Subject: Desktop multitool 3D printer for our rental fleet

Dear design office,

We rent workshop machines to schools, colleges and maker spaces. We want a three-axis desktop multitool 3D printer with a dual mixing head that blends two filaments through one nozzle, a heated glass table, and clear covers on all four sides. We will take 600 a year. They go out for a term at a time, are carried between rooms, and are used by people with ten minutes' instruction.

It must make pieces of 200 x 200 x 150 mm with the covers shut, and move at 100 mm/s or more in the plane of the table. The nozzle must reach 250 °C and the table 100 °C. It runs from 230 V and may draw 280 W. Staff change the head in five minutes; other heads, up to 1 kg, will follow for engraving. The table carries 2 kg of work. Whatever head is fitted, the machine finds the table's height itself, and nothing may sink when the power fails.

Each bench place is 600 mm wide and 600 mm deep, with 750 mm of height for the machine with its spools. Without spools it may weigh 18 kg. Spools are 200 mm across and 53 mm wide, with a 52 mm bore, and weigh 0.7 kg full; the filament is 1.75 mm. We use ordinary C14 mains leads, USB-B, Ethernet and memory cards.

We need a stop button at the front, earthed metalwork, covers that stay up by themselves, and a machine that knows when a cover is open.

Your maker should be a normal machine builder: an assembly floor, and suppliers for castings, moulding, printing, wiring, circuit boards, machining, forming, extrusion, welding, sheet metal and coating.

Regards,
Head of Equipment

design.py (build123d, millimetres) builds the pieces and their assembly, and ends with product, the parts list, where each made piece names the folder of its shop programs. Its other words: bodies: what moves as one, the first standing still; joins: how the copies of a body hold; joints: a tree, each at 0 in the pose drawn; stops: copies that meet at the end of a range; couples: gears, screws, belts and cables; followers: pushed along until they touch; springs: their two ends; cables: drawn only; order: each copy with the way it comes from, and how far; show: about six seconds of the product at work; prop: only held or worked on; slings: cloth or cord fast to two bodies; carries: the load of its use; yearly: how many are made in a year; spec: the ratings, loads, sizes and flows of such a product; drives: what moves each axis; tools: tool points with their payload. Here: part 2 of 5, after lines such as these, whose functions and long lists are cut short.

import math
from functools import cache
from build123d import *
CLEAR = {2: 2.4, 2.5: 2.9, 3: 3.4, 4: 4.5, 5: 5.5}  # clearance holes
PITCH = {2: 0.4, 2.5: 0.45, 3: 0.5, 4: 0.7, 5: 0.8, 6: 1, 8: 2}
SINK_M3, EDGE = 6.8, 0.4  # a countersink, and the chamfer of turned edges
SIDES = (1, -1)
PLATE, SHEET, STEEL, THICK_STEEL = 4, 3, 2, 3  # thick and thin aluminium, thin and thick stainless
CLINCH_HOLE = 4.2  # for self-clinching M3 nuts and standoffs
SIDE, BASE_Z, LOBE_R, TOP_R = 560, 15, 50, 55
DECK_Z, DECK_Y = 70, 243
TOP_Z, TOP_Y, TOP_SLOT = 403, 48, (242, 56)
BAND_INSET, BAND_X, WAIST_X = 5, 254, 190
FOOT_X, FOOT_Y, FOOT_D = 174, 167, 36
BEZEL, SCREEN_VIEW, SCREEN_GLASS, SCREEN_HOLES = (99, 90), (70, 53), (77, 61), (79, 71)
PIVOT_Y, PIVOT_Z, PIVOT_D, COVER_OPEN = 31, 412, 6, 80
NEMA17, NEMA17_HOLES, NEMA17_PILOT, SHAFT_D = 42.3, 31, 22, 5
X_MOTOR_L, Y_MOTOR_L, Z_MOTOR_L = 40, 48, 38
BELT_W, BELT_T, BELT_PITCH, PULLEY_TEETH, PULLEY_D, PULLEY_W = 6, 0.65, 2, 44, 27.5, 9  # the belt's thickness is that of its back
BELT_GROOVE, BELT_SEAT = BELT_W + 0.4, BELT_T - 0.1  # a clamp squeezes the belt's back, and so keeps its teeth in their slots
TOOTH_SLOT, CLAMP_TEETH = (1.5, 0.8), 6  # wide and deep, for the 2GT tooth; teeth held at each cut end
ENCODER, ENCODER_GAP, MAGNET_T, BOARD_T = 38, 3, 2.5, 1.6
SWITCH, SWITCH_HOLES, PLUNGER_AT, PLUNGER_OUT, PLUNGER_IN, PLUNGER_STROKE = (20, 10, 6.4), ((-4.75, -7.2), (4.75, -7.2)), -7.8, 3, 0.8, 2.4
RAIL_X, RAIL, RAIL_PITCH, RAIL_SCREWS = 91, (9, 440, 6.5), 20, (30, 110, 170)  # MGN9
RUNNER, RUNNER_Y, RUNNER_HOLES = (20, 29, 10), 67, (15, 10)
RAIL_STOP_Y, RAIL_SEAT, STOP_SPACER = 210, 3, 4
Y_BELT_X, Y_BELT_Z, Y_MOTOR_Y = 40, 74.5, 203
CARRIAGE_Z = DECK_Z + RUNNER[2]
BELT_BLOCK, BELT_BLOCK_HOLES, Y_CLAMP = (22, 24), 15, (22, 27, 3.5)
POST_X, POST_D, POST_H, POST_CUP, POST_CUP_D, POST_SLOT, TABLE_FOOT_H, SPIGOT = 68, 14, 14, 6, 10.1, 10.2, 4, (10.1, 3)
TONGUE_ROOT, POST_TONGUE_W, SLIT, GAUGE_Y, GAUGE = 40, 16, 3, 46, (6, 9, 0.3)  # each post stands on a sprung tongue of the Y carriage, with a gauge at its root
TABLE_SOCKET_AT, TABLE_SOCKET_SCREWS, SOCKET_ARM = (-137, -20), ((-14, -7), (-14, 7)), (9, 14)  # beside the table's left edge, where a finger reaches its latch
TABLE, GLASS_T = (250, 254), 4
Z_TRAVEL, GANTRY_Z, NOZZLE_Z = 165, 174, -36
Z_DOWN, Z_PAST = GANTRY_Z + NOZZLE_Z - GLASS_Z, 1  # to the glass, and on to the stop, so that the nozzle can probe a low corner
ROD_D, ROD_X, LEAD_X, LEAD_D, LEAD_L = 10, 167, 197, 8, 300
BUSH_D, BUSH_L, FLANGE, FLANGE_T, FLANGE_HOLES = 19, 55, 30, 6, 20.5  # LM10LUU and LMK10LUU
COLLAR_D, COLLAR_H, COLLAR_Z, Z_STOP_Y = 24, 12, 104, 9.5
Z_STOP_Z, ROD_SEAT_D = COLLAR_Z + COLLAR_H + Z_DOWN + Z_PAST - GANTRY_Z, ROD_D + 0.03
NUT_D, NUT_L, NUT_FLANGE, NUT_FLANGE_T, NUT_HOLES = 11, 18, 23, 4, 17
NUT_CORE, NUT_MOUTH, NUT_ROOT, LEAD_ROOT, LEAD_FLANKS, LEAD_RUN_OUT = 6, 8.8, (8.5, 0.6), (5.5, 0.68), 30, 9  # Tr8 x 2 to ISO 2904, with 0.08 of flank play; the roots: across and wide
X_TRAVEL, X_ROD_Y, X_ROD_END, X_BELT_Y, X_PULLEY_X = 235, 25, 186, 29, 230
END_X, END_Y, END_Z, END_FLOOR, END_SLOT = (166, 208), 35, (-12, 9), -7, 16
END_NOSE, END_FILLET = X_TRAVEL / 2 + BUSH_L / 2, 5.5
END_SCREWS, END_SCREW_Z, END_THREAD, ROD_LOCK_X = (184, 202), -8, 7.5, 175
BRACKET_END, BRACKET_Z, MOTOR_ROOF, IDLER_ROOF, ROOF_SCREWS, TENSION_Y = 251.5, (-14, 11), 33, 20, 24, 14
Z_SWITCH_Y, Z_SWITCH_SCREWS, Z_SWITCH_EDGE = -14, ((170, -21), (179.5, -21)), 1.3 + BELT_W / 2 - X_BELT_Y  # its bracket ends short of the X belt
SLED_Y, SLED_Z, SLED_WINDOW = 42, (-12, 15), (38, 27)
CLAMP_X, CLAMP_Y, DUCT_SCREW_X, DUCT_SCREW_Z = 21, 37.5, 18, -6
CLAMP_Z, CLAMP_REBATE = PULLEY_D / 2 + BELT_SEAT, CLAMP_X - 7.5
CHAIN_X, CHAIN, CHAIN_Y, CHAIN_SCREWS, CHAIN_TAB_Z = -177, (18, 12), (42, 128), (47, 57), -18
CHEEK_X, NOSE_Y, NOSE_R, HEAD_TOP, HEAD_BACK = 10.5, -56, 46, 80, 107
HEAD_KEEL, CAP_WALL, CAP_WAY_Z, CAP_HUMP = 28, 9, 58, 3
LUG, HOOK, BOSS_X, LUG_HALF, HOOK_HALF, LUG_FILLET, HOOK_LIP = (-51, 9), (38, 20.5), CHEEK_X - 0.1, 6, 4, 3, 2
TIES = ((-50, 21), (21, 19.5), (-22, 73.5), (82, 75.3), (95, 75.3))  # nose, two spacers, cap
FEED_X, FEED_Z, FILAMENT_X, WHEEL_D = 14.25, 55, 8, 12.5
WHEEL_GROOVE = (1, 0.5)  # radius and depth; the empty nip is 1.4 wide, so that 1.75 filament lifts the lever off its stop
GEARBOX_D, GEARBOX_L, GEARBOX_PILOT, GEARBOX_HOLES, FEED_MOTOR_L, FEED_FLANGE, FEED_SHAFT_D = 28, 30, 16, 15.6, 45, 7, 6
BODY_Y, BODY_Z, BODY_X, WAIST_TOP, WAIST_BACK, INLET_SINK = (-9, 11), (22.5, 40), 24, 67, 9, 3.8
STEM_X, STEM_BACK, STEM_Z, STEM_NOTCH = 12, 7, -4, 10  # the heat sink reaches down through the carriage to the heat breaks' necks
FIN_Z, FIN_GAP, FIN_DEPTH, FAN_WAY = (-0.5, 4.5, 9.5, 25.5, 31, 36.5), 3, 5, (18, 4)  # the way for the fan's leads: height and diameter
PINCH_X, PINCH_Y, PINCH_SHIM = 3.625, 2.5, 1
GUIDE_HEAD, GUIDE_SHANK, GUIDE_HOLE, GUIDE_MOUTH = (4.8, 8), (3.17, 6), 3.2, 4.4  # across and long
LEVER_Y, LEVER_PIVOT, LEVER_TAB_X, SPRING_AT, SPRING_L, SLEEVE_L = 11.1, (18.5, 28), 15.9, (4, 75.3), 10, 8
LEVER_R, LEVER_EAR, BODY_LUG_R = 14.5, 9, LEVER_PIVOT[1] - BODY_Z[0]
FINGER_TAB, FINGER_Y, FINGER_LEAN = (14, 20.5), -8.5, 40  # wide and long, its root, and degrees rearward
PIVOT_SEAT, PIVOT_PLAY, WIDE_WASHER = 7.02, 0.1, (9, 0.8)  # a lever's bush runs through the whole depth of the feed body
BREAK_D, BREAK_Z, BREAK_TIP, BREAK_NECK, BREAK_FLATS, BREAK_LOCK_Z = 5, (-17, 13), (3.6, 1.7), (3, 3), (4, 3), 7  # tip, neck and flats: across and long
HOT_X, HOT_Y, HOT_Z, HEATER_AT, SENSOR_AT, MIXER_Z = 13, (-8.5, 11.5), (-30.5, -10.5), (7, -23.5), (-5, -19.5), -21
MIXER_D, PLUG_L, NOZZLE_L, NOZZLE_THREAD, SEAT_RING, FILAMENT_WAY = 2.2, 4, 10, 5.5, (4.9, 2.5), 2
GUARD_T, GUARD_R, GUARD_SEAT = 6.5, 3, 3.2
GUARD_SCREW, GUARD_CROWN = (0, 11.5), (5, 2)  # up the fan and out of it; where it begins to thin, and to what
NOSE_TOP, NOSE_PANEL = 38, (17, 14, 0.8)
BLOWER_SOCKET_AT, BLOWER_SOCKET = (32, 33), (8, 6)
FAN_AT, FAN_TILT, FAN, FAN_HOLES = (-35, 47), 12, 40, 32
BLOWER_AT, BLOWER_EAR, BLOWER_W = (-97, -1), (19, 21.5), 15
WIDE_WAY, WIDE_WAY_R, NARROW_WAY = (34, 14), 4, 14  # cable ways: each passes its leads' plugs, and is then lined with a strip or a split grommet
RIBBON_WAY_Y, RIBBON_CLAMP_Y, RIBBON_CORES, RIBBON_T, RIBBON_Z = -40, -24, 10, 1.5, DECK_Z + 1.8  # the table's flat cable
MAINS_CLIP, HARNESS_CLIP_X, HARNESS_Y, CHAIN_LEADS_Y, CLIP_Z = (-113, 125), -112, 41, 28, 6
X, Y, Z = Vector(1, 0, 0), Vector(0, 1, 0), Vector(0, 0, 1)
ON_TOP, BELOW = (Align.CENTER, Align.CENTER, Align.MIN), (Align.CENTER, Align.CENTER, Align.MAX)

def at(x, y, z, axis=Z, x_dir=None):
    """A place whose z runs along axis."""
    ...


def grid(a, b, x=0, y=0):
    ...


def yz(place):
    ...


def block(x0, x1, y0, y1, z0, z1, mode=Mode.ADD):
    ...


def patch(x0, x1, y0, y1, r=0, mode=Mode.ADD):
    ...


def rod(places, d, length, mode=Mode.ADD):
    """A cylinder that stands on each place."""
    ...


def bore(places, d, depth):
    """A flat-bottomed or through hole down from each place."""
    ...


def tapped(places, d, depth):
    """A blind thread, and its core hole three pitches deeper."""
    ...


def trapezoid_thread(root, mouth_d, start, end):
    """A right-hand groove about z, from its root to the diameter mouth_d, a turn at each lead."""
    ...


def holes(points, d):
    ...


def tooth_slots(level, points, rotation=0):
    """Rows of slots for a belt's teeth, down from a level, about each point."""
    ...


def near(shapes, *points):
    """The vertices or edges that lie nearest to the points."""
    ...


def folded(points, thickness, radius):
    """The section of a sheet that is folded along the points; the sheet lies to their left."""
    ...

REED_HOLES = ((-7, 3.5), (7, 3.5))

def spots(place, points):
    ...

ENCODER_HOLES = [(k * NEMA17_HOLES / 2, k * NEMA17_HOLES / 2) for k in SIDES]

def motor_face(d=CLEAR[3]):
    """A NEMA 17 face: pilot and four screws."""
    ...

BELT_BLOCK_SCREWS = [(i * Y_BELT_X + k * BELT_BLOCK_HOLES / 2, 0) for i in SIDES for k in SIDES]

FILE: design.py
RUNNERS, POSTS, GAUGES = grid(2 * RAIL_X, 2 * RUNNER_Y), grid(2 * POST_X, 2 * RUNNER_Y), grid(2 * POST_X, 2 * GAUGE_Y)
ON_SOCKET_ARM = at(*TABLE_SOCKET_AT, CARRIAGE_Z + SHEET, x_dir=-X)
TABLE_SOCKET_HOLES = spots(ON_SOCKET_ARM, TABLE_SOCKET_SCREWS)
RUNNER_SCREWS = [q for x, y in RUNNERS for q in grid(*RUNNER_HOLES, x, y)]


@cache
def make_y_carriage():
    """All of the nozzle's force goes through the four tongues: 5 N strains their roots by 16 millionths on average."""
    (sx, sy), inner = TABLE_SOCKET_AT, POST_X - POST_TONGUE_W / 2
    with BuildPart() as part:
        with BuildSketch() as plan:
            Rectangle(2 * RAIL_X + 24, 2 * RUNNER_Y + RUNNER[1])
            patch(sx - SOCKET_ARM[0], 0, sy - SOCKET_ARM[1], sy + SOCKET_ARM[1])
            for j in SIDES:
                patch(-inner, inner, j * TONGUE_ROOT, j * 100, mode=Mode.SUBTRACT)
            fillet(plan.vertices(), 4)
            with Locations(*grid(2 * POST_X + POST_TONGUE_W + SLIT, 2 * TONGUE_ROOT + 50)):
                SlotOverall(50, SLIT, rotation=90, mode=Mode.SUBTRACT)
            holes(RUNNER_SCREWS + POSTS + BELT_BLOCK_SCREWS, CLEAR[3])
            holes(TABLE_SOCKET_HOLES, 3)
        extrude(amount=SHEET)
    return part.part


@cache
def make_belt_block():
    with BuildPart() as part:
        Box(*BELT_BLOCK, CARRIAGE_Z - Y_BELT_Z, align=ON_TOP)
        Box(BELT_GROOVE, BELT_BLOCK[1], BELT_SEAT, align=ON_TOP, mode=Mode.SUBTRACT)
        rod([at(k * BELT_BLOCK_HOLES / 2, 0, 0) for k in SIDES], CLEAR[3], 10, Mode.SUBTRACT)
    return part.part


@cache
def make_y_belt_clamp():
    """Takes the teeth of both ends of a belt"""
    with BuildPart() as part:
        Box(*Y_CLAMP, align=BELOW)
        tooth_slots(0, [(0, j * CLAMP_TEETH * BELT_PITCH / 2) for j in SIDES], 90)
        bore([at(k * BELT_BLOCK_HOLES / 2, 0, 0) for k in SIDES], 3, Y_CLAMP[2])
    return part.part


@cache
def make_table_post():
    """The slot over its magnet points at the table's middle, so that the hot table grows freely and stays centred"""
    with BuildPart() as part:
        Cylinder(POST_D / 2, POST_H, align=ON_TOP)
        bore([at(0, 0, POST_H)], POST_CUP_D, POST_CUP)
        chamfer(part.edges().filter_by(GeomType.CIRCLE).group_by(Axis.Z)[-1], EDGE)
        block(-POST_D, POST_D, -POST_SLOT / 2, POST_SLOT / 2, POST_H - SPIGOT[1] - 0.2, POST_H, Mode.SUBTRACT)
        bore([at(0, 0, POST_H)], 3, POST_H)
    return part.part


@cache
def make_table_foot():
    with BuildPart() as part:
        Cylinder(POST_D / 2, TABLE_FOOT_H, align=ON_TOP)
        Cylinder(SPIGOT[0] / 2, SPIGOT[1], align=BELOW)
        chamfer(part.edges().filter_by(GeomType.CIRCLE).sort_by(Axis.Z)[0], EDGE)
        bore([at(0, 0, TABLE_FOOT_H)], 3, 10)
    return part.part


@cache
def make_table_plate():
    with BuildPart() as part:
        with BuildSketch():
            RectangleRounded(*TABLE, 4)
        extrude(amount=SHEET)
        with Locations(*[(x, y, SHEET) for x, y in POSTS]):
            CounterSinkHole(CLEAR[3] / 2, SINK_M3 / 2, counter_sink_angle=90)
    return part.part


# ---------------------------------------------------------------- gantry
END_SCREW_PLACES = [at(x, j * END_Y, END_SCREW_Z, Y * j) for x in END_SCREWS for j in SIDES]
NUT_SCREWS = [(LEAD_X, j * NUT_HOLES / 2) for j in SIDES]


ROD_SEAT = X_ROD_END + 2 - END_X[0]


def end_block_plan():
    with BuildSketch() as plan:
        patch(*END_X, -END_Y, END_Y)
        patch(END_NOSE, END_X[1], -END_SLOT, END_SLOT)
        fillet(near(plan.vertices(), *[(END_X[0], j * END_SLOT) for j in SIDES]), END_FILLET)
    return plan.sketch


@cache
def make_end_block():
    (low, high), floor, plan = END_Z, END_FLOOR - END_Z[0], end_block_plan()
    with BuildPart() as part:
        extrude(Plane.XY.offset(low) * plan, floor)
        for j in SIDES:
            block(*END_X, j * END_SLOT, j * END_Y, low, high)
        with Locations(*[at(END_X[0], j * X_ROD_Y, 0, -X) for j in SIDES]):
            Cylinder(ROD_SEAT_D / 2, ROD_SEAT, align=BELOW, mode=Mode.SUBTRACT)
            Cone(ROD_SEAT_D / 2, ROD_SEAT_D / 2 + EDGE, EDGE, align=BELOW, mode=Mode.SUBTRACT)
        bore([at(ROD_LOCK_X, j * X_ROD_Y, high) for j in SIDES], 4, high)
        bore([at(ROD_X, 0, END_FLOOR)], ROD_D + 1, floor)
        bore([at(LEAD_X, 0, END_FLOOR)], NUT_D + 0.1, floor)
        bore([at(x, y, END_FLOOR) for x, y in grid(FLANGE_HOLES, FLANGE_HOLES, ROD_X)], 4, floor)
        bore([at(x, y, END_FLOOR) for x, y in NUT_SCREWS + [(ROD_X, Z_STOP_Y)]], 3, floor)
        tapped(END_SCREW_PLACES, 4, END_THREAD)
        tapped([at(x, y, low, -Z) for x, y in Z_SWITCH_SCREWS], 3, 4)
    return part.part


@cache
def make_z_nut():
    with BuildPart() as part:
        Cylinder(NUT_FLANGE / 2, NUT_FLANGE_T, align=BELOW)
        Cylinder(NUT_D / 2, NUT_L - NUT_FLANGE_T, align=ON_TOP)
        chamfer(part.edges().filter_by(GeomType.CIRCLE).sort_by(Axis.Z)[-1], EDGE)
        with Locations(at(0, 0, NUT_L - NUT_FLANGE_T), at(0, 0, -NUT_FLANGE_T, -Z)):
            CounterSinkHole(NUT_CORE / 2, NUT_MOUTH / 2, NUT_L, 90)
        trapezoid_thread(NUT_ROOT, NUT_CORE - 0.2, -NUT_FLANGE_T - PITCH[LEAD_D], NUT_L - NUT_FLANGE_T + 1)  # Tr8 x 2
        bore([at(0, j * NUT_HOLES / 2, 0) for j in SIDES], 3.2, NUT_FLANGE_T)
    return part.part


def bracket_leg(start, shoulder, roof, belly=None):
    """One leg of a gantry bracket, from its inner end to where the roof's bend begins."""
    low, high = BRACKET_Z
    top = roof - 2 * STEEL
    with BuildSketch() as leg:
        under = [(shoulder - 4, low), (shoulder + 3, belly), (BRACKET_END, belly)] if belly else [(BRACKET_END, low)]
        Polygon((start, low), *under, (BRACKET_END, top), (shoulder, top), (shoulder - (top - high) * 0.6, high), (start, high), align=None)
        fillet([v for v in leg.vertices() if v.X == start], 2)
        fillet(near(leg.vertices(), (shoulder - (top - high) * 0.6, high)), 6)
        holes([(x, END_SCREW_Z) for x in END_SCREWS], CLEAR[4])
    return leg.sketch


def bracket_roof(roof):
    outer, drop = END_Y + STEEL, roof - 2 * STEEL - 1
    return Plane.YZ.offset(BRACKET_END) * folded([(outer, drop), (outer, roof), (-outer, roof), (-outer, drop)], STEEL, STEEL)


@cache
def make_idler_bracket():
    shoulder = 216
    roof, leg = bracket_roof(IDLER_ROOF), bracket_leg(END_X[0], shoulder, IDLER_ROOF)
    with BuildPart() as part:
        extrude(roof, BRACKET_END - shoulder, dir=-X)
        for j in SIDES:
            extrude(Plane.XZ.offset(-j * END_Y) * leg, STEEL, dir=Y * j)
        with BuildSketch(Plane.XZ):
            with Locations((X_PULLEY_X, 0)):
                SlotCenterToCenter(7, 5.3)
        extrude(amount=50, both=True, mode=Mode.SUBTRACT)
    return part.part


X_SWITCH = at(END_NOSE + PLUNGER_OUT - PLUNGER_IN, -END_Y - STEEL, 3, -Y, Z)
Z_SWITCH = at(ROD_X - PLUNGER_AT, Z_SWITCH_Y, Z_STOP_Z + PLUNGER_OUT - 2 * Z_PAST, Y, X)  # it trips before the nozzle meets the glass
X_ENCODER = at(X_PULLEY_X, END_Y + STEEL + ENCODER_GAP + BOARD_T, 0, -Y)


@cache
def make_motor_bracket():
    """Drawn at +x like its fellow, and turned half round to the left end; its long leg is then the rear one."""
    shoulder, outer = END_X[1], END_Y + STEEL
    roof, front, rear = bracket_roof(MOTOR_ROOF), bracket_leg(END_X[0], shoulder, MOTOR_ROOF, -21), bracket_leg(END_NOSE + 3, shoulder, MOTOR_ROOF)
    tab = Plane.YZ.offset(-CHAIN_X) * folded([(-CHAIN_SCREWS[1] - 5, CHAIN_TAB_Z), (-END_Y, CHAIN_TAB_Z), (-END_Y, BRACKET_Z[0] + 1)], STEEL, STEEL)
    with BuildPart() as part:
        extrude(roof, BRACKET_END - shoulder, dir=-X)
        extrude(Plane.XZ.offset(-END_Y) * front, STEEL, dir=Y)
        extrude(Plane.XZ.offset(END_Y) * rear, STEEL, dir=-Y)
        extrude(tab, CHAIN[0] / 2, both=True)
        bore([at(X_PULLEY_X, outer, 0, Y)], 12, STEEL)
        bore([at(x, outer, z, Y) for x, z in ((X_PULLEY_X + a, b) for a, b in ENCODER_HOLES)], CLINCH_HOLE, STEEL)
        bore([at(X_PULLEY_X + k * ROOF_SCREWS / 2, 0, MOTOR_ROOF) for k in SIDES], CLEAR[3], STEEL)
        bore([at(-CHAIN_X, -y, CHAIN_TAB_Z + STEEL) for y in CHAIN_SCREWS], CLINCH_HOLE, STEEL)
        bore([X_SWITCH * Pos(*p) for p in SWITCH_HOLES], 2, STEEL)
    return part.part


@cache
def make_x_motor_plate():
    top, face = MOTOR_ROOF - STEEL, -X_MOTOR_L / 2
    section = Plane.YZ * folded([(7, top), (face - STEEL, top), (face - STEEL, -21)], STEEL, STEEL)
    with BuildPart() as part:
        extrude(section, 21, both=True)
        with BuildSketch(Plane.XZ.offset(-face)):
            motor_face()
        extrude(amount=STEEL, mode=Mode.SUBTRACT)
        bore([at(k * ROOF_SCREWS / 2, 0, top) for k in SIDES], CLINCH_HOLE, STEEL)
    return part.part


@cache
def make_z_switch_bracket():
    section = Plane.YZ.offset(Z_SWITCH.position.X) * folded([(Z_SWITCH_Y, END_Z[0] - 12.5), (Z_SWITCH_Y, END_Z[0]), (Z_SWITCH_EDGE, END_Z[0])], STEEL, STEEL)
    with BuildPart() as part:
        extrude(section, SWITCH[0] / 2, both=True)
        bore([at(x, y, END_Z[0]) for x, y in Z_SWITCH_SCREWS], CLEAR[3], STEEL)
        bore([Z_SWITCH * Pos(*p) for p in SWITCH_HOLES], 2, STEEL)
    return part.part


IDLER_AXLE_D, IDLER_AXLE_Y, IDLER_THREAD = 10, X_BELT_Y - 5, 9
TENSION_HOLES = [at(IDLER_AXLE_D / 2, 0, k * TENSION_Y / 2, X) for k in SIDES]


@cache
def make_idler_axle():
    with BuildPart() as part:
        Cylinder(IDLER_AXLE_D / 2, 2 * IDLER_AXLE_Y)
        chamfer(part.edges().filter_by(GeomType.CIRCLE), EDGE)
        tapped([at(0, 0, k * IDLER_AXLE_Y, Z * k) for k in SIDES], 5, IDLER_THREAD)
        bore(TENSION_HOLES, 3, IDLER_AXLE_D)
    return part.part


@cache
def make_tension_strip():
    with BuildPart() as part:
        with BuildSketch():
            RectangleRounded(2 * (END_Y + STEEL), 12, 2)
            holes([(k * TENSION_Y / 2, 0) for k in SIDES], CLEAR[3])
        extrude(amount=THICK_STEEL)
    return part.part


CLAMP_SCREWS = grid(2 * CLAMP_X, 2 * CLAMP_Y)
BUSH_LOCKS, DUCT_SCREWS = [at(0, j * SLED_Y, 0, Y * j) for j in SIDES], [at(i * DUCT_SCREW_X, -SLED_Y, DUCT_SCREW_Z, -Y) for i in SIDES]


def sled_window():
    with BuildSketch() as window:
        RectangleRounded(*SLED_WINDOW, 5.5)
    return window.sketch


@cache
def make_x_carriage():
    (low, high), half, window = SLED_Z, BUSH_L / 2, sled_window()
    with BuildPart() as part:
        block(-half, half, -SLED_Y, SLED_Y, low, high)
        extrude(window, high, both=True, mode=Mode.SUBTRACT)
        block(-BOSS_X, BOSS_X, LUG[0] - LUG_HALF, -SLED_Y, LUG[1] - LUG_HALF, high)
        fillet(near(part.edges(), *[(i * BOSS_X, -SLED_Y, LUG[1]) for i in SIDES]), LUG_FILLET)
        block(-BOSS_X, BOSS_X, HOOK[0] - HOOK_HALF, SLED_Y, high, HOOK[1] + HOOK_HALF)
        for j in SIDES:
            block(-half, half, j * X_BELT_Y - BELT_GROOVE / 2, j * X_BELT_Y + BELT_GROOVE / 2, PULLEY_D / 2, high, Mode.SUBTRACT)
            block(j * CLAMP_REBATE, j * half, -SLED_Y, SLED_Y, CLAMP_Z, high, Mode.SUBTRACT)
        tooth_slots(PULLEY_D / 2, grid(2 * CLAMP_X, 2 * X_BELT_Y))
        with Locations(*[at(half, j * X_ROD_Y, 0, X) for j in SIDES]):
            CounterSinkHole(BUSH_D / 2 + 0.01, BUSH_D / 2 + 0.01 + EDGE, BUSH_L, 90)
        bore(BUSH_LOCKS, 4, SLED_Y - X_ROD_Y)
        bore([at(half, *LUG, X)], 4.1, BUSH_L)
        with Locations(at(BOSS_X, *HOOK, X)):
            CounterSinkHole(3.97 / 2, 3.97 / 2 + EDGE, BUSH_L, 90)
        tapped([at(x, y, CLAMP_Z) for x, y in CLAMP_SCREWS], 3, 5)
        tapped(DUCT_SCREWS, 3, 5)
    return part.part


@cache
def make_x_belt_clamp():
    with BuildPart() as part:
        with BuildSketch():
            patch(-6, 6, -13, 4.5, 2)
            holes([(0, 0)], CLEAR[3])
        extrude(amount=STEEL)
    return part.part


# ---------------------------------------------------------------- dual mixing head
HEAD_FAN = Pos(0, *FAN_AT) * Rot(90 - FAN_TILT, 0, 0)  # its z looks forward and up
FEED_BACK = LEVER_Y + STEEL + GEARBOX_L + FEED_MOTOR_L
NOSE_BAR = (-FAN / 2, -12, 5, 11)  # up the fan from and to, out of it from and to


def on_fan(up, out):
    return yz(HEAD_FAN * Pos(0, up, out))


def arch(inset=0.0):
    """The head's side: an upright front that curves into a flat top."""
    with BuildSketch() as side:
        patch(NOSE_Y + inset, HEAD_BACK, LUG[1], HEAD_TOP - inset)
        fillet(near(side.vertices(), (NOSE_Y, HEAD_TOP)), NOSE_R - inset)
    return side.sketch


@cache
def make_cheek():
    seat, lug, outline = SLED_Z[1], LUG[0] - NOSE_Y, arch()
    low, high, near_side, far_side = NOSE_BAR
    with BuildPart() as part:
        with BuildSketch(Plane.YZ) as plan:
            add(outline)
            Polygon((LUG[0] + lug, 0), (LUG[0] + lug, seat), (HOOK[0] + HOOK_LIP, seat), (HOOK[0] + HOOK_LIP, HOOK[1] + 4), (HOOK[0] + 7, HEAD_KEEL), (HEAD_BACK, HEAD_KEEL), (HEAD_BACK, 0),
                    align=None, mode=Mode.SUBTRACT)
            fillet(near(plan.vertices(), (HEAD_BACK, HEAD_KEEL), (HEAD_BACK, HEAD_TOP), (HOOK[0] + 7, HEAD_KEEL)), 6)
            with Locations(LUG):
                Circle(lug)
            with Locations((HOOK[0] + 2, HOOK[1])):
                SlotCenterToCenter(4, 4.4, mode=Mode.SUBTRACT)
            patch(BODY_Y[0] - 2, FEED_BACK + 3, BODY_Z[1], FEED_Z + 15.5, 1, Mode.SUBTRACT)
            patch(BODY_Y[0] - 0.1, BODY_Y[1] + 0.1, BODY_Z[0], FEED_Z, mode=Mode.SUBTRACT)
            Polygon(on_fan(low - 0.2, -5.2), on_fan(FAN / 2 + 0.2, -5.2), on_fan(FAN / 2 + 0.2, near_side + 0.2), on_fan(high + 0.2, near_side + 0.2), on_fan(high + 0.2, far_side + 0.2),
                    on_fan(low - 0.2, far_side + 0.2), align=None, mode=Mode.SUBTRACT)
            with Locations(BLOWER_SOCKET_AT):
                Rectangle(BLOWER_SOCKET[0] + 0.2, BLOWER_SOCKET[1] + 0.2, mode=Mode.SUBTRACT)
            holes([*TIES, SPRING_AT], 3.2)
            holes([on_fan(*GUARD_SCREW)], 3)
            holes([LUG], 4.4)
        extrude(amount=SHEET, dir=X)
    return part.part


@cache
def make_nose():
    """A grip with a lip and a sunk panel. Drawn about the fan's middle: y runs up the fan, z out of it."""
    (low, high, near_side, far_side), (wide, tall, sunk), front, foot = NOSE_BAR, NOSE_PANEL, NOSE_Y + 0.5, SLED_Z[1] + 0.5

    def seen(y, z):
        return yz(HEAD_FAN.inverse() * Pos(0, y, z))

    with BuildPart() as part:
        with BuildSketch(Plane.YZ) as plan:
            Polygon(seen(front, foot), (low - 13, near_side), (high, near_side), seen(front, NOSE_TOP), align=None)
            fillet(near(plan.vertices(), seen(front, NOSE_TOP), seen(front, foot)), 1.5)
            holes([seen(*TIES[0])], CLEAR[3])
        extrude(amount=CHEEK_X, both=True)
        block(-FAN / 2, FAN / 2, low, high, near_side, far_side)
        with BuildSketch(Plane(HEAD_FAN.inverse() * at(0, front, (foot + NOSE_TOP) / 2, -Y))):
            RectangleRounded(wide, tall, 1.5)
        extrude(amount=-sunk, mode=Mode.SUBTRACT)
        rod([Pos(i * FAN_HOLES / 2, -FAN_HOLES / 2, 0) for i in SIDES], 2.3, far_side, Mode.SUBTRACT)
    return part.part


def fan_guard(i):
    """Fairs the fan's front where it stands out of the right (1) or left (-1) cheek, and follows the cheek's arch."""
    (low, bar, near_side, far_side), outline, gap = NOSE_BAR, arch(0.5), 0.2
    with BuildPart() as part:
        with BuildSketch(Plane.YZ) as plan:
            Polygon(on_fan(low, far_side + gap), on_fan(bar + gap, far_side + gap), on_fan(bar + gap, near_side + gap), on_fan(FAN / 2, near_side + gap), on_fan(FAN / 2, FAN), on_fan(low, FAN), align=None)
            add(outline, mode=Mode.INTERSECT)
            fillet(near(plan.vertices(), on_fan(FAN / 2, near_side + gap)), 1.5)
        extrude(amount=GUARD_T, dir=X * i)
        rim = part.faces().sort_by(Axis.X)[-1 if i > 0 else 0].edges()
        fillet([rim.filter_by(GeomType.CIRCLE).sort_by(SortBy.RADIUS)[-1], rim.sort_by(Axis.Y)[0]], GUARD_R)
        with BuildSketch(Plane(HEAD_FAN)):  # it thins toward its top
            with BuildLine():
                crown = TangentArc((i * GUARD_T, GUARD_CROWN[0]), (i * GUARD_CROWN[1], FAN / 2), tangent=(0, 1))
                Polyline(crown @ 1, (i * GUARD_T, FAN / 2), crown @ 0)
            make_face()
        extrude(amount=FAN, both=True, mode=Mode.SUBTRACT)
        with Locations(at(i * GUARD_T, *on_fan(*GUARD_SCREW), X * i)):
            CounterBoreHole(CLEAR[3] / 2, 3, GUARD_T - GUARD_SEAT)
    return part.part


@cache
def make_fan_guard():
    return fan_guard(1)


@cache
def make_left_fan_guard():
    return fan_guard(-1)


@cache
def make_head_cap():
    """Closes the head's top and back; its hump is a rest for the thumb."""
    under, wall, hump = FEED_Z + 16, HEAD_BACK - CAP_WALL, HEAD_TOP + CAP_HUMP
    with BuildPart() as part:
        with BuildSketch(Plane.YZ) as plan:
            Polygon((26, under), (wall, under), (wall, HEAD_KEEL), (HEAD_BACK, HEAD_KEEL), (HEAD_BACK, HEAD_TOP), (72, HEAD_TOP), (62, hump), (42, hump), (26, under + 3), align=None)
            fillet(near(plan.vertices(), (HEAD_BACK, HEAD_TOP), (HEAD_BACK, HEAD_KEEL)), 6)
            fillet(near(plan.vertices(), (72, HEAD_TOP), (62, hump), (42, hump)), 20)
            holes(TIES[3:], CLEAR[3])
        extrude(amount=CHEEK_X, both=True)
        bore([at(0, HEAD_BACK, CAP_WAY_Z, Y)], 7.4, CAP_WALL)
    return part.part


def feed_body_plan():
    with BuildSketch() as plan:
        patch(-STEM_X, STEM_X, STEM_Z, BODY_Z[1])
        with Locations((0, LEVER_PIVOT[1])):
            SlotOverall(2 * BODY_X, 2 * BODY_LUG_R)
        fillet(near(plan.vertices(), *grid(2 * STEM_X, 2 * BODY_LUG_R, 0, LEVER_PIVOT[1])), 3.4)
        patch(-CHEEK_X, CHEEK_X, BODY_Z[0], HEAD_TOP)
        for i in SIDES:
            patch(i * (FILAMENT_X - 1), i * 40, BODY_Z[1], WAIST_TOP, 3.4, Mode.SUBTRACT)
    return plan.sketch


def fin_reach(z):
    """Half the way of a fin gap's cutter: between the levers' bushes, or right across."""
    return STEM_X if abs(z - LEVER_PIVOT[1]) < BODY_LUG_R else STEM_X + FIN_GAP


@cache
def make_feed_body():
    """Guides both filaments, carries the pinch bearings and levers, and is the heat sink. Its stem stops the head where the hook is free and the heater block passes the window."""
    (front, back), (low, shoulder), plan, socket = BODY_Y, BODY_Z, feed_body_plan(), BREAK_D + 0.1
    tops, ends = [at(i * FILAMENT_X, 0, HEAD_TOP) for i in SIDES], [at(i * FILAMENT_X, 0, STEM_Z, -Z) for i in SIDES]
    with BuildPart() as part:
        extrude(Plane.XZ.offset(-back) * plan, back - front)
        block(-BODY_X, BODY_X, front, PINCH_Y, shoulder, WAIST_TOP, Mode.SUBTRACT)
        block(-BODY_X, BODY_X, WAIST_BACK, back, shoulder, WAIST_TOP, Mode.SUBTRACT)  # the gearboxes' screws swing here
        block(-BODY_X, BODY_X, STEM_BACK, back, STEM_Z, low, Mode.SUBTRACT)
        for i in SIDES:  # the cheeks pass here
            block(i * BOSS_X, i * BODY_X, front, back, low - STEM_NOTCH, low, Mode.SUBTRACT)
        with BuildSketch(Plane.XZ.offset(-front)):
            for z in FIN_Z:
                with Locations((0, z)):
                    SlotCenterToCenter(2 * fin_reach(z), FIN_GAP)
        extrude(amount=-FIN_DEPTH, mode=Mode.SUBTRACT)
        with Locations(*tops):
            CounterSinkHole(FILAMENT_WAY / 2, INLET_SINK / 2, HEAD_TOP - WAIST_TOP, 90)
        bore(ends, GUIDE_HOLE, shoulder - STEM_Z)
        bore(ends, socket, BREAK_Z[1] - STEM_Z)
        with Locations(*[(i * FILAMENT_X, 0, BREAK_Z[1]) for i in SIDES]):
            Cone(socket / 2, 0, 0.3 * socket, align=ON_TOP, mode=Mode.SUBTRACT)
        bore([at(i * FILAMENT_X, STEM_BACK, BREAK_LOCK_Z, Y) for i in SIDES], 3, STEM_BACK)
        bore([at(0, back, FAN_WAY[0], Y)], FAN_WAY[1], back - front)
        bore([at(i * PINCH_X, back, FEED_Z, Y) for i in SIDES], 3, back - PINCH_Y)
        with Locations(*[at(i * LEVER_PIVOT[0], back, LEVER_PIVOT[1], Y) for i in SIDES]):
            CounterSinkHole(PIVOT_SEAT / 2, PIVOT_SEAT / 2 + EDGE, back - front, 90)
        bore([at(CHEEK_X, *SPRING_AT, X)], 3, 2 * CHEEK_X)
    return part.part


@cache
def make_filament_guide():
    """A funnel of 60 degrees close under the nip"""
    (head, high), (shank, long) = GUIDE_HEAD, GUIDE_SHANK
    with BuildPart() as part:
        Cylinder(head / 2, high, align=ON_TOP)
        Cylinder(shank / 2, long, align=BELOW)
        with Locations((0, 0, high)):
            CounterSinkHole(FILAMENT_WAY / 2, GUIDE_MOUTH / 2, high + long, 60)
    return part.part


@cache
def make_right_lever():
    """Carries a feed motor. The spring bears on its ear, and a finger on the slanted tab opens the nip for loading."""
    (px, pz), (sy, sz), (wide, long), post = LEVER_PIVOT, SPRING_AT, FINGER_TAB, LEVER_TAB_X + 2 * STEEL
    low, high = sz - LEVER_EAR / 2, sz + LEVER_EAR / 2
    bend = Plane.XY.offset(low) * folded([(post + 1, LEVER_Y + STEEL), (LEVER_TAB_X, LEVER_Y + STEEL), (LEVER_TAB_X, sy)], STEEL, STEEL)
    with BuildPart() as part:
        with BuildSketch(Plane.XZ.offset(-LEVER_Y)) as plan:
            with Locations((FEED_X, FEED_Z)):
                Circle(LEVER_R)
            patch(-1, FEED_X - GEARBOX_D / 2, pz, high, mode=Mode.SUBTRACT)
            with Locations((px, (pz + FEED_Z) / 2)):
                SlotCenterToCenter(FEED_Z - pz, LEVER_EAR, rotation=90)
            patch(post, post + 7, FEED_Z, high)
            fillet(near(plan.vertices(), (post + 7, high), (post + 7, FEED_Z + 7), (px + LEVER_EAR / 2, FEED_Z - 11)), 4)
            holes([(FEED_X, FEED_Z)], GEARBOX_PILOT + 0.2)
            holes([*grid(GEARBOX_HOLES, GEARBOX_HOLES, FEED_X, FEED_Z), LEVER_PIVOT], 3.2)
        extrude(amount=STEEL, dir=Y)
        extrude(bend, LEVER_EAR, dir=Z)
        with BuildSketch(Plane.YZ.offset(LEVER_TAB_X)) as ear:
            patch(FINGER_Y, sy, low, high)
            with Locations(Location((FINGER_Y, low + wide / 2), -FINGER_LEAN)):
                Circle(wide / 2)
                Rectangle(wide, long, align=(Align.CENTER, Align.MIN))
            fillet(ear.vertices().sort_by(Axis.Y)[-2:], 1.5)
        extrude(amount=STEEL, dir=X)
        bore([at(LEVER_TAB_X + STEEL, sy, sz, X)], 3.8, STEEL)
    return part.part


@cache
def make_left_lever():
    right = make_right_lever()
    with BuildPart() as part:
        add(mirror(right, Plane.YZ, mode=Mode.PRIVATE))
    return part.part


LEVER_BUSH, BUSH_BORE = (PIVOT_SEAT - 0.04, LEVER_Y - BODY_Y[0] + PIVOT_PLAY), 3.1  # across and long


@cache
def make_lever_bush():
    """Screwed tight to its lever, it turns in the feed body."""
    with BuildPart() as part:
        Cylinder(LEVER_BUSH[0] / 2, LEVER_BUSH[1], align=BELOW)
        chamfer(part.edges().filter_by(GeomType.CIRCLE).sort_by(Axis.Z)[0], EDGE)
        bore([Pos()], BUSH_BORE, LEVER_BUSH[1])
    return part.part


WHEEL_Z, WHEEL_LOCK_Z = (-2.5, 9), 5.5


@cache
def make_feed_wheel():
    """Its groove holds the filament in line, and is knurled with a crowned roll."""
    (radius, deep), (back, front) = WHEEL_GROOVE, WHEEL_Z
    with BuildPart() as part:
        rod([at(0, 0, back)], WHEEL_D, front - back)
        Torus(WHEEL_D / 2 + radius - deep, radius, mode=Mode.SUBTRACT)
        chamfer(part.edges().filter_by(GeomType.CIRCLE).sort_by(Axis.Z)[-1], EDGE)
        bore([at(0, 0, front)], FEED_SHAFT_D + 0.02, front - back)
        bore([at(WHEEL_D / 2, 0, WHEEL_LOCK_Z, X)], 3, WHEEL_D / 2)
    return part.part


BREAK_RUN_OUT, BREAK_MOUTH = 1.3, 3.6  # the block's thread ends this far above the seat; the funnel at the cold end
BREAK_L, NECK_TOP = BREAK_Z[1] - BREAK_Z[0], STEM_Z - BREAK_Z[0]
NECK_FOOT = NECK_TOP - BREAK_NECK[1]
BREAK_THREAD = (BREAK_TIP[1], HOT_Z[1] - BREAK_Z[0] + PITCH[BREAK_D])


@cache
def make_heat_break():
    """A plain tip that seals on the block, M5, spanner flats, a thin neck, and a shank that is bedded in the heat sink with heat-conducting paste"""
    (tip_d, tip), (across, long) = BREAK_TIP, BREAK_FLATS
    with BuildPart() as part:
        with BuildSketch(Plane.XZ):
            patch(0, BREAK_D / 2, 0, BREAK_L)
            patch(BREAK_NECK[0] / 2, BREAK_D, NECK_FOOT, NECK_TOP, mode=Mode.SUBTRACT)
            Polygon((tip_d / 2, 0), (BREAK_D / 2, 0), (BREAK_D / 2, tip), (tip_d / 2, tip - (BREAK_D - tip_d) / 2), align=None, mode=Mode.SUBTRACT)
        revolve(axis=Axis.Z)
        with Locations((0, 0, BREAK_L)):
            CounterSinkHole(FILAMENT_WAY / 2, BREAK_MOUTH / 2, BREAK_L, 60)
        for i in SIDES:
            block(i * across / 2, i * BREAK_D, -BREAK_D, BREAK_D, NECK_FOOT - long, NECK_FOOT, Mode.SUBTRACT)
    return part.part


SEAT_Z, PLUG_THREAD, MIXER_END = NOZZLE_Z + NOZZLE_L + SEAT_RING[1], PLUG_L + 0.8, -FILAMENT_X - MIXER_D / 2

@cache
def make_heater_block():
    """Both melts meet in a cross channel and leave by one nozzle. Heat breaks and nozzle seal end-on at flat seats, and are tightened hot"""
    low, high = HOT_Z
    inlets, outlet = [at(i * FILAMENT_X, 0, high) for i in SIDES], [at(0, 0, low, -Z)]
    with BuildPart() as part:
        block(-HOT_X, HOT_X, *HOT_Y, low, high)
        bore(inlets, BREAK_D, high - BREAK_Z[0] - BREAK_RUN_OUT)
        bore(inlets, BREAK_D - PITCH[BREAK_D], high - BREAK_Z[0])
        bore(inlets, FILAMENT_WAY, high - MIXER_Z)
        bore([at(HOT_X, 0, MIXER_Z, X)], MIXER_D, HOT_X - MIXER_END)
        tapped([at(HOT_X, 0, MIXER_Z, X)], 3, PLUG_THREAD)
        bore(outlet, 6, NOZZLE_THREAD)
        bore(outlet, 6 - PITCH[6], SEAT_Z - low)
        bore(outlet, FILAMENT_WAY, MIXER_Z - low)
        bore([at(HOT_X, *HEATER_AT, X)], 6.02, 2 * HOT_X)
        bore([at(FILAMENT_X, HEATER_AT[0], low, -Z)], 3, HEATER_AT[1] - low)
        tapped([at(HOT_X, *SENSOR_AT, X)], 3, 5)
    return part.part


@cache
def make_nozzle_seat():
    """The nozzle's end face presses it on the block's seat, while the hexagon stays clear"""
    with BuildPart() as part:
        Cylinder(SEAT_RING[0] / 2, SEAT_RING[1], align=BELOW)
        bore([Pos()], FILAMENT_WAY, SEAT_RING[1])
    return part.part


BLOWER_SCREW = (BLOWER_AT[0] + BLOWER_EAR[0], BLOWER_AT[1] + BLOWER_EAR[1])


@cache
def make_duct():
    """Its mouth aims down at the fresh layer, under the heater block."""
    mouth, half, (ey, ez) = BLOWER_AT[0] + 25, BLOWER_W / 2, BLOWER_SCREW
    with BuildPart() as part:
        with BuildSketch(Plane.YZ):
            Polygon((mouth, -28), (-46, -33), (-14, -33.5), (-14, -27), (-SLED_Y, -16.5), (-SLED_Y - 4, -6), (mouth, -4), align=None)
        extrude(amount=half + 2, both=True)
        block(-DUCT_SCREW_X - 6, DUCT_SCREW_X + 6, -SLED_Y - 4, -SLED_Y, -16.5, 0)
        with BuildSketch(Plane.YZ.offset(half)):
            with BuildLine():
                Polyline((-103, -26), (mouth, -28), (-46, -33), (-46, -6), (mouth, -3))
                RadiusArc((mouth, -3), (-103, -26), -36)
            make_face()
        extrude(amount=5.5, dir=X)
        with BuildSketch(Plane.YZ.offset(-half)):
            Polygon((mouth, -20), (-62, -20), (-63, 2), (ey + 4, ez + 3), (ey - 4, ez - 3), align=None)
            with Locations(BLOWER_SCREW):
                Circle(5)
            holes([BLOWER_SCREW], CLEAR[4])
        extrude(amount=4, dir=-X)
        with BuildSketch(Plane.YZ):
            Polygon((mouth, -25.5), (-46, -31.2), (-25, -31.6), (-20.5, -34), (-14, -34), (-14, -31), (-SLED_Y - 1, -18), (-56, -9), (mouth, -7), align=None)
        extrude(amount=half - 1, both=True, mode=Mode.SUBTRACT)
        rod(DUCT_SCREWS, CLEAR[3], 4, Mode.SUBTRACT)
    return part.part


SPRING_D, SPRING_WIRE, SPRING_COILS, SPRING_FREE = 8, 1, 4, 15  # 7.4 N/mm: 41 N with filament in, 72 N at the nip, for a push of 36 to 43 N; 36 N on the finger tab opens it


@cache
def make_lever_spring():
    with BuildPart() as part:
        Cylinder(SPRING_D / 2, SPRING_L, align=ON_TOP)
        bore([at(0, 0, SPRING_L)], SPRING_D - 2 * SPRING_WIRE, SPRING_L)
    return part.part


# ---------------------------------------------------------------- bought parts
HEADS = {"ISO4762": {2: (3.8, 2, 1.5), 3: (5.5, 3, 2.5), 4: (7, 4, 3), 5: (8.5, 5, 4)}, "ISO7380": {3: (5.7, 1.65, 2), 4: (7.6, 2.2, 2.5), 5: (9.5, 2.75, 3)},
         "ISO10642": {3: (6.72, 1.86, 2)}, "TAPPING": {2.9: (5.5, 2.4, 2)}}  # head across, high, and its key
NUTS = {3: (5.5, 2.4), 4: (7, 3.2), 5: (8, 4.7)}
NEMA17_DEPTH, RUNNER_DEPTH = 4.5, 3  # of their M3 threads


def hexagon(across, z0, z1, mode=Mode.ADD):
    with BuildSketch(mode=Mode.PRIVATE) as shape:
        RegularPolygon(across / 2, 6, major_radius=False)
    extrude(Plane.XY.offset(z0) * shape.sketch, z1 - z0, dir=Z, mode=mode)


@cache
def make_screw(norm, d, length):
    across, high, key = HEADS[norm][d]
    with BuildPart() as part:
        with BuildSketch(Plane.XZ):
            with BuildLine():
                if norm == "ISO7380":
                    Polyline((key * 0.62, high), (0, high), (0, -length), (d / 2, -length), (d / 2, 0), (across / 2, 0), (across / 2, high * 0.15))
                    RadiusArc((across / 2, high * 0.15), (key * 0.62, high), -across * 0.6)
                elif norm == "ISO10642":
                    Polyline((0, 0), (0, -length), (d / 2, -length), (d / 2, -high), (across / 2, 0), close=True)
                else:
                    Polyline((0, high), (0, -length), (d / 2, -length), (d / 2, 0), (across / 2, 0), (across / 2, high * 0.9), (across * 0.45, high), close=True)
            make_face()
        revolve(axis=Axis.Z)
        top = 0 if norm == "ISO10642" else high
        hexagon(key, top - high * 0.55, top, Mode.SUBTRACT)
    return part.part


@cache
def make_set_screw(d, length):
    with BuildPart() as part:
        Cylinder(d / 2, length, align=BELOW)
        chamfer(part.edges().filter_by(GeomType.CIRCLE).sort_by(Axis.Z)[0], 0.12 * d)
        hexagon(d / 2, -1.5, 0, Mode.SUBTRACT)
    return part.part


@cache
def make_nut(d):
    with BuildPart() as part:
        hexagon(NUTS[d][0], 0, NUTS[d][1])
        rod([Pos()], d, 5, Mode.SUBTRACT)
    return part.part


@cache
def make_lock_nut():
    with BuildPart() as part:
        hexagon(NUTS[3][0], 0, NUTS[3][1])
        rod([Pos()], 5.2, 4)
        fillet(part.edges().filter_by(GeomType.CIRCLE).sort_by(Axis.Z)[-1], 0.6)
        rod([Pos()], 3, 4, Mode.SUBTRACT)
    return part.part


@cache
def make_round(*steps, hole=0):
    """Washers, spacers, pins, magnets, rods and rings: steps of (diameter, from, to) along z."""
    with BuildPart() as part:
        for d, z0, z1 in steps:
            rod([Pos(0, 0, z0)], d, z1 - z0)
        if hole:
            Cylinder(hole / 2, 200, mode=Mode.SUBTRACT)
    return part.part


@cache
def make_chamfered(d, length, hole=0):
    """A shaft or ball bushing, with a lead-in at each end."""
    with BuildPart() as part:
        Cylinder(d / 2, length)
        chamfer(part.edges().filter_by(GeomType.CIRCLE), 0.5)
        if hole:
            Cylinder(hole / 2, length, mode=Mode.SUBTRACT)
    return part.part


@cache
def make_grommet(d, plate=PLATE):
    return make_round((d + 2.4, -1.5, 0), (d, 0, plate), (d + 2.4, plate, plate + 1.5), hole=d - 3.6)


@cache
def make_edge_strip():
    (w, h), r = WIDE_WAY, WIDE_WAY_R
    with BuildPart() as part:
        for grow, z0, z1, mode in ((1.5, -1.5, 0, Mode.ADD), (0, 0, PLATE, Mode.ADD), (1.5, PLATE, PLATE + 1.5, Mode.ADD), (-1.5, -1.5, PLATE + 1.5, Mode.SUBTRACT)):
            with BuildSketch(Plane.XY.offset(z0)):
                RectangleRounded(w + 2 * grow, h + 2 * grow, r + grow)
            extrude(amount=z1 - z0, mode=mode)
    return part.part


@cache
def make_cable_clip():
    """It stands on z = 0, and the cables run along y."""
    with BuildPart() as part:
        Box(12, 16, 1.5, align=ON_TOP)
        Box(11.5, 6, CLIP_Z + 5.5, align=ON_TOP)
        fillet(part.edges().filter_by(Axis.Y).group_by(Axis.Z)[-1], 5)
        bore([at(0, 3, CLIP_Z, Y)], 9, 6)
    return part.part


@cache
def make_ribbon_clamp():
    with BuildPart() as part:
        Box(RIBBON_CORES * RIBBON_T + 5, 14, 4, align=ON_TOP)
        with Locations((0, 0, RIBBON_Z - DECK_Z)):
            Box(RIBBON_CORES * RIBBON_T + 0.4, 14, RIBBON_T + 0.1, mode=Mode.SUBTRACT)
    return part.part


@cache
def make_shoulder_screw():
    with BuildPart() as part:
        for d, z0, z1 in ((10, 0, 4.5), (PIVOT_D, -30, 0), (5, -39.5, -30)):
            rod([Pos(0, 0, z0)], d, z1 - z0)
        hexagon(3, 2, 4.5, Mode.SUBTRACT)
    return part.part


@cache
def make_stepper(length, shaft=SHAFT_D, back_holes=False):
    """NEMA 17, its face at z = 0."""
    with BuildPart() as part:
        for z0, z1, corner in ((-8, 0, 4), (9 - length, -8, 6), (-length, 9 - length, 4)):
            with BuildSketch(Plane.XY.offset(z0)) as plan:
                Rectangle(NEMA17, NEMA17)
                chamfer(plan.vertices(), corner)
            extrude(amount=z1 - z0)
        Cylinder(NEMA17_PILOT / 2, 2, align=ON_TOP)
        bore([at(0, 0, 2)], shaft + 0.1, length + 2)
        bore([at(0, 0, -8)], 26.2, length - 17)
        bore([at(x, y, 0) for x, y in grid(NEMA17_HOLES, NEMA17_HOLES)], 3, NEMA17_DEPTH)
        if back_holes:
            bore([at(x, y, -length, -Z) for x, y in grid(NEMA17_HOLES, NEMA17_HOLES)], 3, NEMA17_DEPTH)
    return part.part


@cache
def make_rotor(length, front, back):
    """A double shaft with a flat at each end."""
    with BuildPart() as part:
        rod([at(0, 0, -length - back)], SHAFT_D, back + length + front)
        rod([at(0, 0, 9.05 - length)], 26, length - 17.1)
        block(2, 3, -3, 3, 4, front, Mode.SUBTRACT)
        block(2, 3, -3, 3, -length - back, -length - 4, Mode.SUBTRACT)
    return part.part


@cache
def make_z_rotor():
    """Its shaft is the Tr8 x 2 lead screw."""
    points = [(0, 2 - Z_MOTOR_L), (4, 2 - Z_MOTOR_L), (4, 9.05 - Z_MOTOR_L), (13, 9.05 - Z_MOTOR_L), (13, -8.05), (4, -8.05)]
    with BuildPart() as part:
        with BuildSketch(Plane.XZ):
            Polygon(*points, (4, LEAD_L), (0, LEAD_L), align=None)
        revolve(axis=Axis.Z)
        trapezoid_thread(LEAD_ROOT, LEAD_D + 0.2, LEAD_RUN_OUT, LEAD_L + 1)
    return part.part


def flanged(d, hole, width=PULLEY_W):
    Cylinder(d / 2, width)
    rod([at(0, 0, -width / 2), at(0, 0, width / 2 - 1)], d + 3, 1)
    Cylinder(hole / 2, width, mode=Mode.SUBTRACT)


@cache
def make_pulley():
    with BuildPart() as part:
        flanged(PULLEY_D, SHAFT_D + 0.02)
        with BuildSketch():
            with PolarLocations(PULLEY_D / 2, PULLEY_TEETH):
                Circle(0.6)
        extrude(amount=PULLEY_W / 2 - 1, both=True, mode=Mode.SUBTRACT)
        bore([at(PULLEY_D, 0, 0, X)], 4, PULLEY_D)
    return part.part


@cache
def make_idler(d, hub):
    """The turning part of an idler; its bearings' inner rings and sleeve are the hub."""
    with BuildPart() as part:
        flanged(d, hub + 0.06, PULLEY_W - 0.6)
        Cylinder(hub / 2 + 1.03, 4.06, mode=Mode.SUBTRACT)
    return part.part


@cache
def make_belt(a, b):
    def hull(grow):
        (p, r), (q, s) = ((Vector(u, v), d / 2 + grow) for u, v, d in (a, b))
        way = (q - p).normalized()
        lean = math.degrees(math.acos((r - s) / (q - p).length))
        up, down = way.rotate(Axis.Z, lean), way.rotate(Axis.Z, -lean)
        with BuildSketch() as loop:
            with BuildLine():
                Line(p + up * r, q + up * s)
                ThreePointArc(q + up * s, q + way * s, q + down * s)
                Line(q + down * s, p + down * r)
                ThreePointArc(p + down * r, p - way * r, p + up * r)
            make_face()
        return loop.sketch

    band = hull(BELT_T) - hull(0)
    with BuildPart() as part:
        extrude(band, BELT_W / 2, both=True)
    return part.part


@cache
def make_rail():
    with BuildPart() as part:
        Box(*RAIL, align=ON_TOP)
        for i in SIDES:
            block(i * 3.7, i * 5, -300, 300, 3.5, 5, Mode.SUBTRACT)
        with Locations((0, 0, RAIL[2])):
            with GridLocations(0, RAIL_PITCH, 1, RAIL[1] // RAIL_PITCH):
                CounterBoreHole(1.75, 3, RAIL[2] - RAIL_SEAT)
    return part.part


@cache
def make_runner():
    with BuildPart() as part:
        block(-RUNNER[0] / 2, RUNNER[0] / 2, -RUNNER[1] / 2, RUNNER[1] / 2, 2, RUNNER[2])
        block(-RAIL[0] / 2 - 0.03, RAIL[0] / 2 + 0.03, -20, 20, 0, RAIL[2] + 0.03, Mode.SUBTRACT)
        for i in SIDES:
            block(i * 3.73, i * 5, -RUNNER[1] / 2, RUNNER[1] / 2, 3.53, 4.97)
        bore([at(x, y, RUNNER[2]) for x, y in grid(*RUNNER_HOLES)], 3, RUNNER_DEPTH)
    return part.part


@cache
def make_z_rod():
    with BuildPart() as part:
        Cylinder(ROD_D / 2, TOP_Z + 2 - DECK_Z, align=ON_TOP)
        chamfer(part.edges().filter_by(GeomType.CIRCLE), 0.5)
        bore([at(0, 0, 0, -Z)], 5, 12)
    return part.part


@cache
def make_z_bushing():
    with BuildPart() as part:
        with BuildSketch():
            Rectangle(FLANGE, FLANGE)
            Circle(20, mode=Mode.INTERSECT)
        extrude(amount=FLANGE_T)
        Cylinder(BUSH_D / 2, BUSH_L, align=ON_TOP)
        chamfer(part.edges().filter_by(GeomType.CIRCLE).sort_by(Axis.Z)[-1], 0.8)
        bore([at(0, 0, BUSH_L)], ROD_D + 0.04, BUSH_L)
        with Locations(*[(x, y, FLANGE_T) for x, y in grid(FLANGE_HOLES, FLANGE_HOLES)]):
            CounterBoreHole(2.25, 4, 4.1)
    return part.part


@cache
def make_collar():
    with BuildPart() as part:
        Cylinder(COLLAR_D / 2, COLLAR_H, align=ON_TOP)
        chamfer(part.edges().filter_by(GeomType.CIRCLE), 0.6)
        bore([at(0, 0, COLLAR_H)], ROD_D + 0.04, COLLAR_H)
        bore([at(0, -COLLAR_D / 2, COLLAR_H / 2, -Y)], 5, COLLAR_D / 2)
    return part.part


@cache
def make_switch():
    """It lies on z = 0; the plunger points along y."""
    with BuildPart() as part:
        block(-SWITCH[0] / 2, SWITCH[0] / 2, -SWITCH[1], 0, 0, SWITCH[2])
        bore([at(x, y, SWITCH[2]) for x, y in SWITCH_HOLES], CLEAR[2], SWITCH[2])
        bore([at(PLUNGER_AT, 0, SWITCH[2] / 2, Y)], 2.5, 1)
        bore([at(PLUNGER_AT, -1, SWITCH[2] / 2, Y)], 3.3, 1 + PLUNGER_STROKE)
    return part.part


@cache
def make_plunger():
    with BuildPart() as part:
        rod([at(PLUNGER_AT, -2, SWITCH[2] / 2, Y)], 2.4, 2 + PLUNGER_OUT)
        rod([at(PLUNGER_AT, -2, SWITCH[2] / 2, Y)], 3.2, 1)
    return part.part


@cache
def make_reed():
    with BuildPart() as part:
        block(-11.5, 11.5, -7, 0, 0, 6)
        block(-11.5, 11.5, 0, 7, 0, 3)
        bore([at(x, y, 3) for x, y in REED_HOLES], 3.2, 3)
    return part.part


@cache
def make_glass():
    with BuildPart() as part:
        with BuildSketch():
            RectangleRounded(*TABLE, 4)
        extrude(amount=GLASS_T)
        chamfer(part.edges().group_by(Axis.Z)[-1], 0.5)
    return part.part


@cache
def make_heater_mat():
    with BuildPart() as part:
        with BuildSketch():
            RectangleRounded(230, 230, 6)
            holes(POSTS, POST_D + 4)
        extrude(amount=-1.5)
    return part.part


@cache
def make_glass_clip():
    grip = SHEET + GLASS_T
    with BuildPart() as part:
        block(-5, 0.5, -6, 6, -0.4, grip + 0.4)
        block(-5, 0.1, -6, 6, 0, grip, Mode.SUBTRACT)
    return part.part


@cache
def make_strain_gauge():
    with BuildPart() as part:
        Box(*GAUGE, align=ON_TOP)
    return part.part


@cache
def make_gauge_amplifier():
    with BuildPart() as part:
        Box(24, 16, 3, align=ON_TOP)
    return part.part


def nema11(z0, z1):
    with BuildSketch(mode=Mode.PRIVATE) as plan:
        Rectangle(GEARBOX_D, GEARBOX_D)
        chamfer(plan.vertices(), 2)
    extrude(Plane.XY.offset(z0) * plan.sketch, z1 - z0, dir=Z)


@cache
def make_feed_gearbox():
    """The planetary gearbox on its NEMA 11's front flange, the face at z = 0."""
    with BuildPart() as part:
        Cylinder(GEARBOX_D / 2 - 0.1, GEARBOX_L, align=BELOW)
        Cylinder(GEARBOX_PILOT / 2, 2, align=ON_TOP)
        nema11(-GEARBOX_L - FEED_FLANGE, -GEARBOX_L)
        bore([at(0, 0, 2)], FEED_SHAFT_D + 0.06, 14)
        bore([at(0, 0, -6)], 10.1, 6)
        bore([at(x, y, 0) for x, y in grid(GEARBOX_HOLES, GEARBOX_HOLES)], 3, 6)
    return part.part


@cache
def make_feed_motor():
    with BuildPart() as part:
        nema11(-GEARBOX_L - FEED_MOTOR_L, -GEARBOX_L - FEED_FLANGE)
    return part.part


@cache
def make_feed_shaft():
    with BuildPart() as part:
        rod([at(0, 0, -11.95)], 10, 5.9)
        rod([at(0, 0, -11)], FEED_SHAFT_D, 33)
        block(2.5, 4, -4, 4, 8, 22, Mode.SUBTRACT)
    return part.part


@cache
def make_nozzle():
    with BuildPart() as part:
        Cylinder(3, 5, align=ON_TOP)
        hexagon(7, -3, 0)
        with Locations((0, 0, -3)):
            Cone(0.5, 2.4, 2, align=BELOW)
        bore([at(0, 0, 5)], 2, 8.5)
        bore([at(0, 0, 5)], 0.4, 10)
    return part.part


@cache
def make_thermistor():
    with BuildPart() as part:
        Cylinder(1.5, 4, align=BELOW)
        hexagon(5, 0, 3)
    return part.part


@cache
def make_fan():
    """40 x 40 x 10, its screw seats sunk from the back."""
    with BuildPart() as part:
        with BuildSketch():
            RectangleRounded(FAN, FAN, 3)
            Circle(18.5, mode=Mode.SUBTRACT)
            Circle(10)
            with PolarLocations(14, 7):
                Rectangle(10, 3, rotation=20)
        extrude(amount=5, both=True)
        with Locations(*[at(x, y, -5, -Z) for x, y in grid(FAN_HOLES, FAN_HOLES)]):
            CounterBoreHole(1.7, 3, 3)
    return part.part


@cache
def make_blower():
    with BuildPart() as part:
        with BuildSketch(Plane.YZ):
            Circle(24.5)
            patch(0, 25, -25, -5)
            ears = [(k * BLOWER_EAR[0], k * BLOWER_EAR[1]) for k in SIDES]
            with Locations(*ears):
                Circle(4.2)
            holes(ears, CLEAR[4])
        extrude(amount=BLOWER_W / 2, both=True)
        bore([at(BLOWER_W / 2, 0, 0, X)], 33, BLOWER_W - 1.5)
        block(-6, 6, 0, 25, -23.5, -6.5, Mode.SUBTRACT)
        rod([at(-6.5, 0, 0, X)], 25, BLOWER_W - 2)
    return part.part


@cache
def make_foot():
    with BuildPart() as part:
        Cylinder(FOOT_D / 2, BASE_Z + BAND_INSET, align=ON_TOP)
        fillet(part.edges().filter_by(GeomType.CIRCLE).sort_by(Axis.Z)[0], 2)
        with Locations(at(0, 0, 0, -Z)):
            CounterBoreHole(CLEAR[5] / 2, 6, 12)
    return part.part


@cache
def make_screen():
    """Its glass fills the band's window; its board lies behind the band."""
    with BuildPart() as part:
        Box(*SCREEN_GLASS, SHEET, align=BELOW)
        with BuildSketch(Plane.XY.offset(-SHEET)):
            RectangleRounded(SCREEN_HOLES[0] + 8, SCREEN_HOLES[1] + 8, 3)
            holes(grid(*SCREEN_HOLES), 3.2)
        extrude(amount=-BOARD_T)
        block(-41, -29, -12, 12, -SHEET - BOARD_T - 8, -SHEET - BOARD_T)
    return part.part


@cache
def make_button():
    with BuildPart() as part:
        Cylinder(9.5, 2, align=ON_TOP)
        chamfer(part.edges().filter_by(GeomType.CIRCLE).sort_by(Axis.Z)[-1], 1)
        bore([at(0, 0, 2)], 14, 0.8)
        rod([at(0, 0, 1)], 11, 1)
        Cylinder(8, 24, align=BELOW)
    return part.part
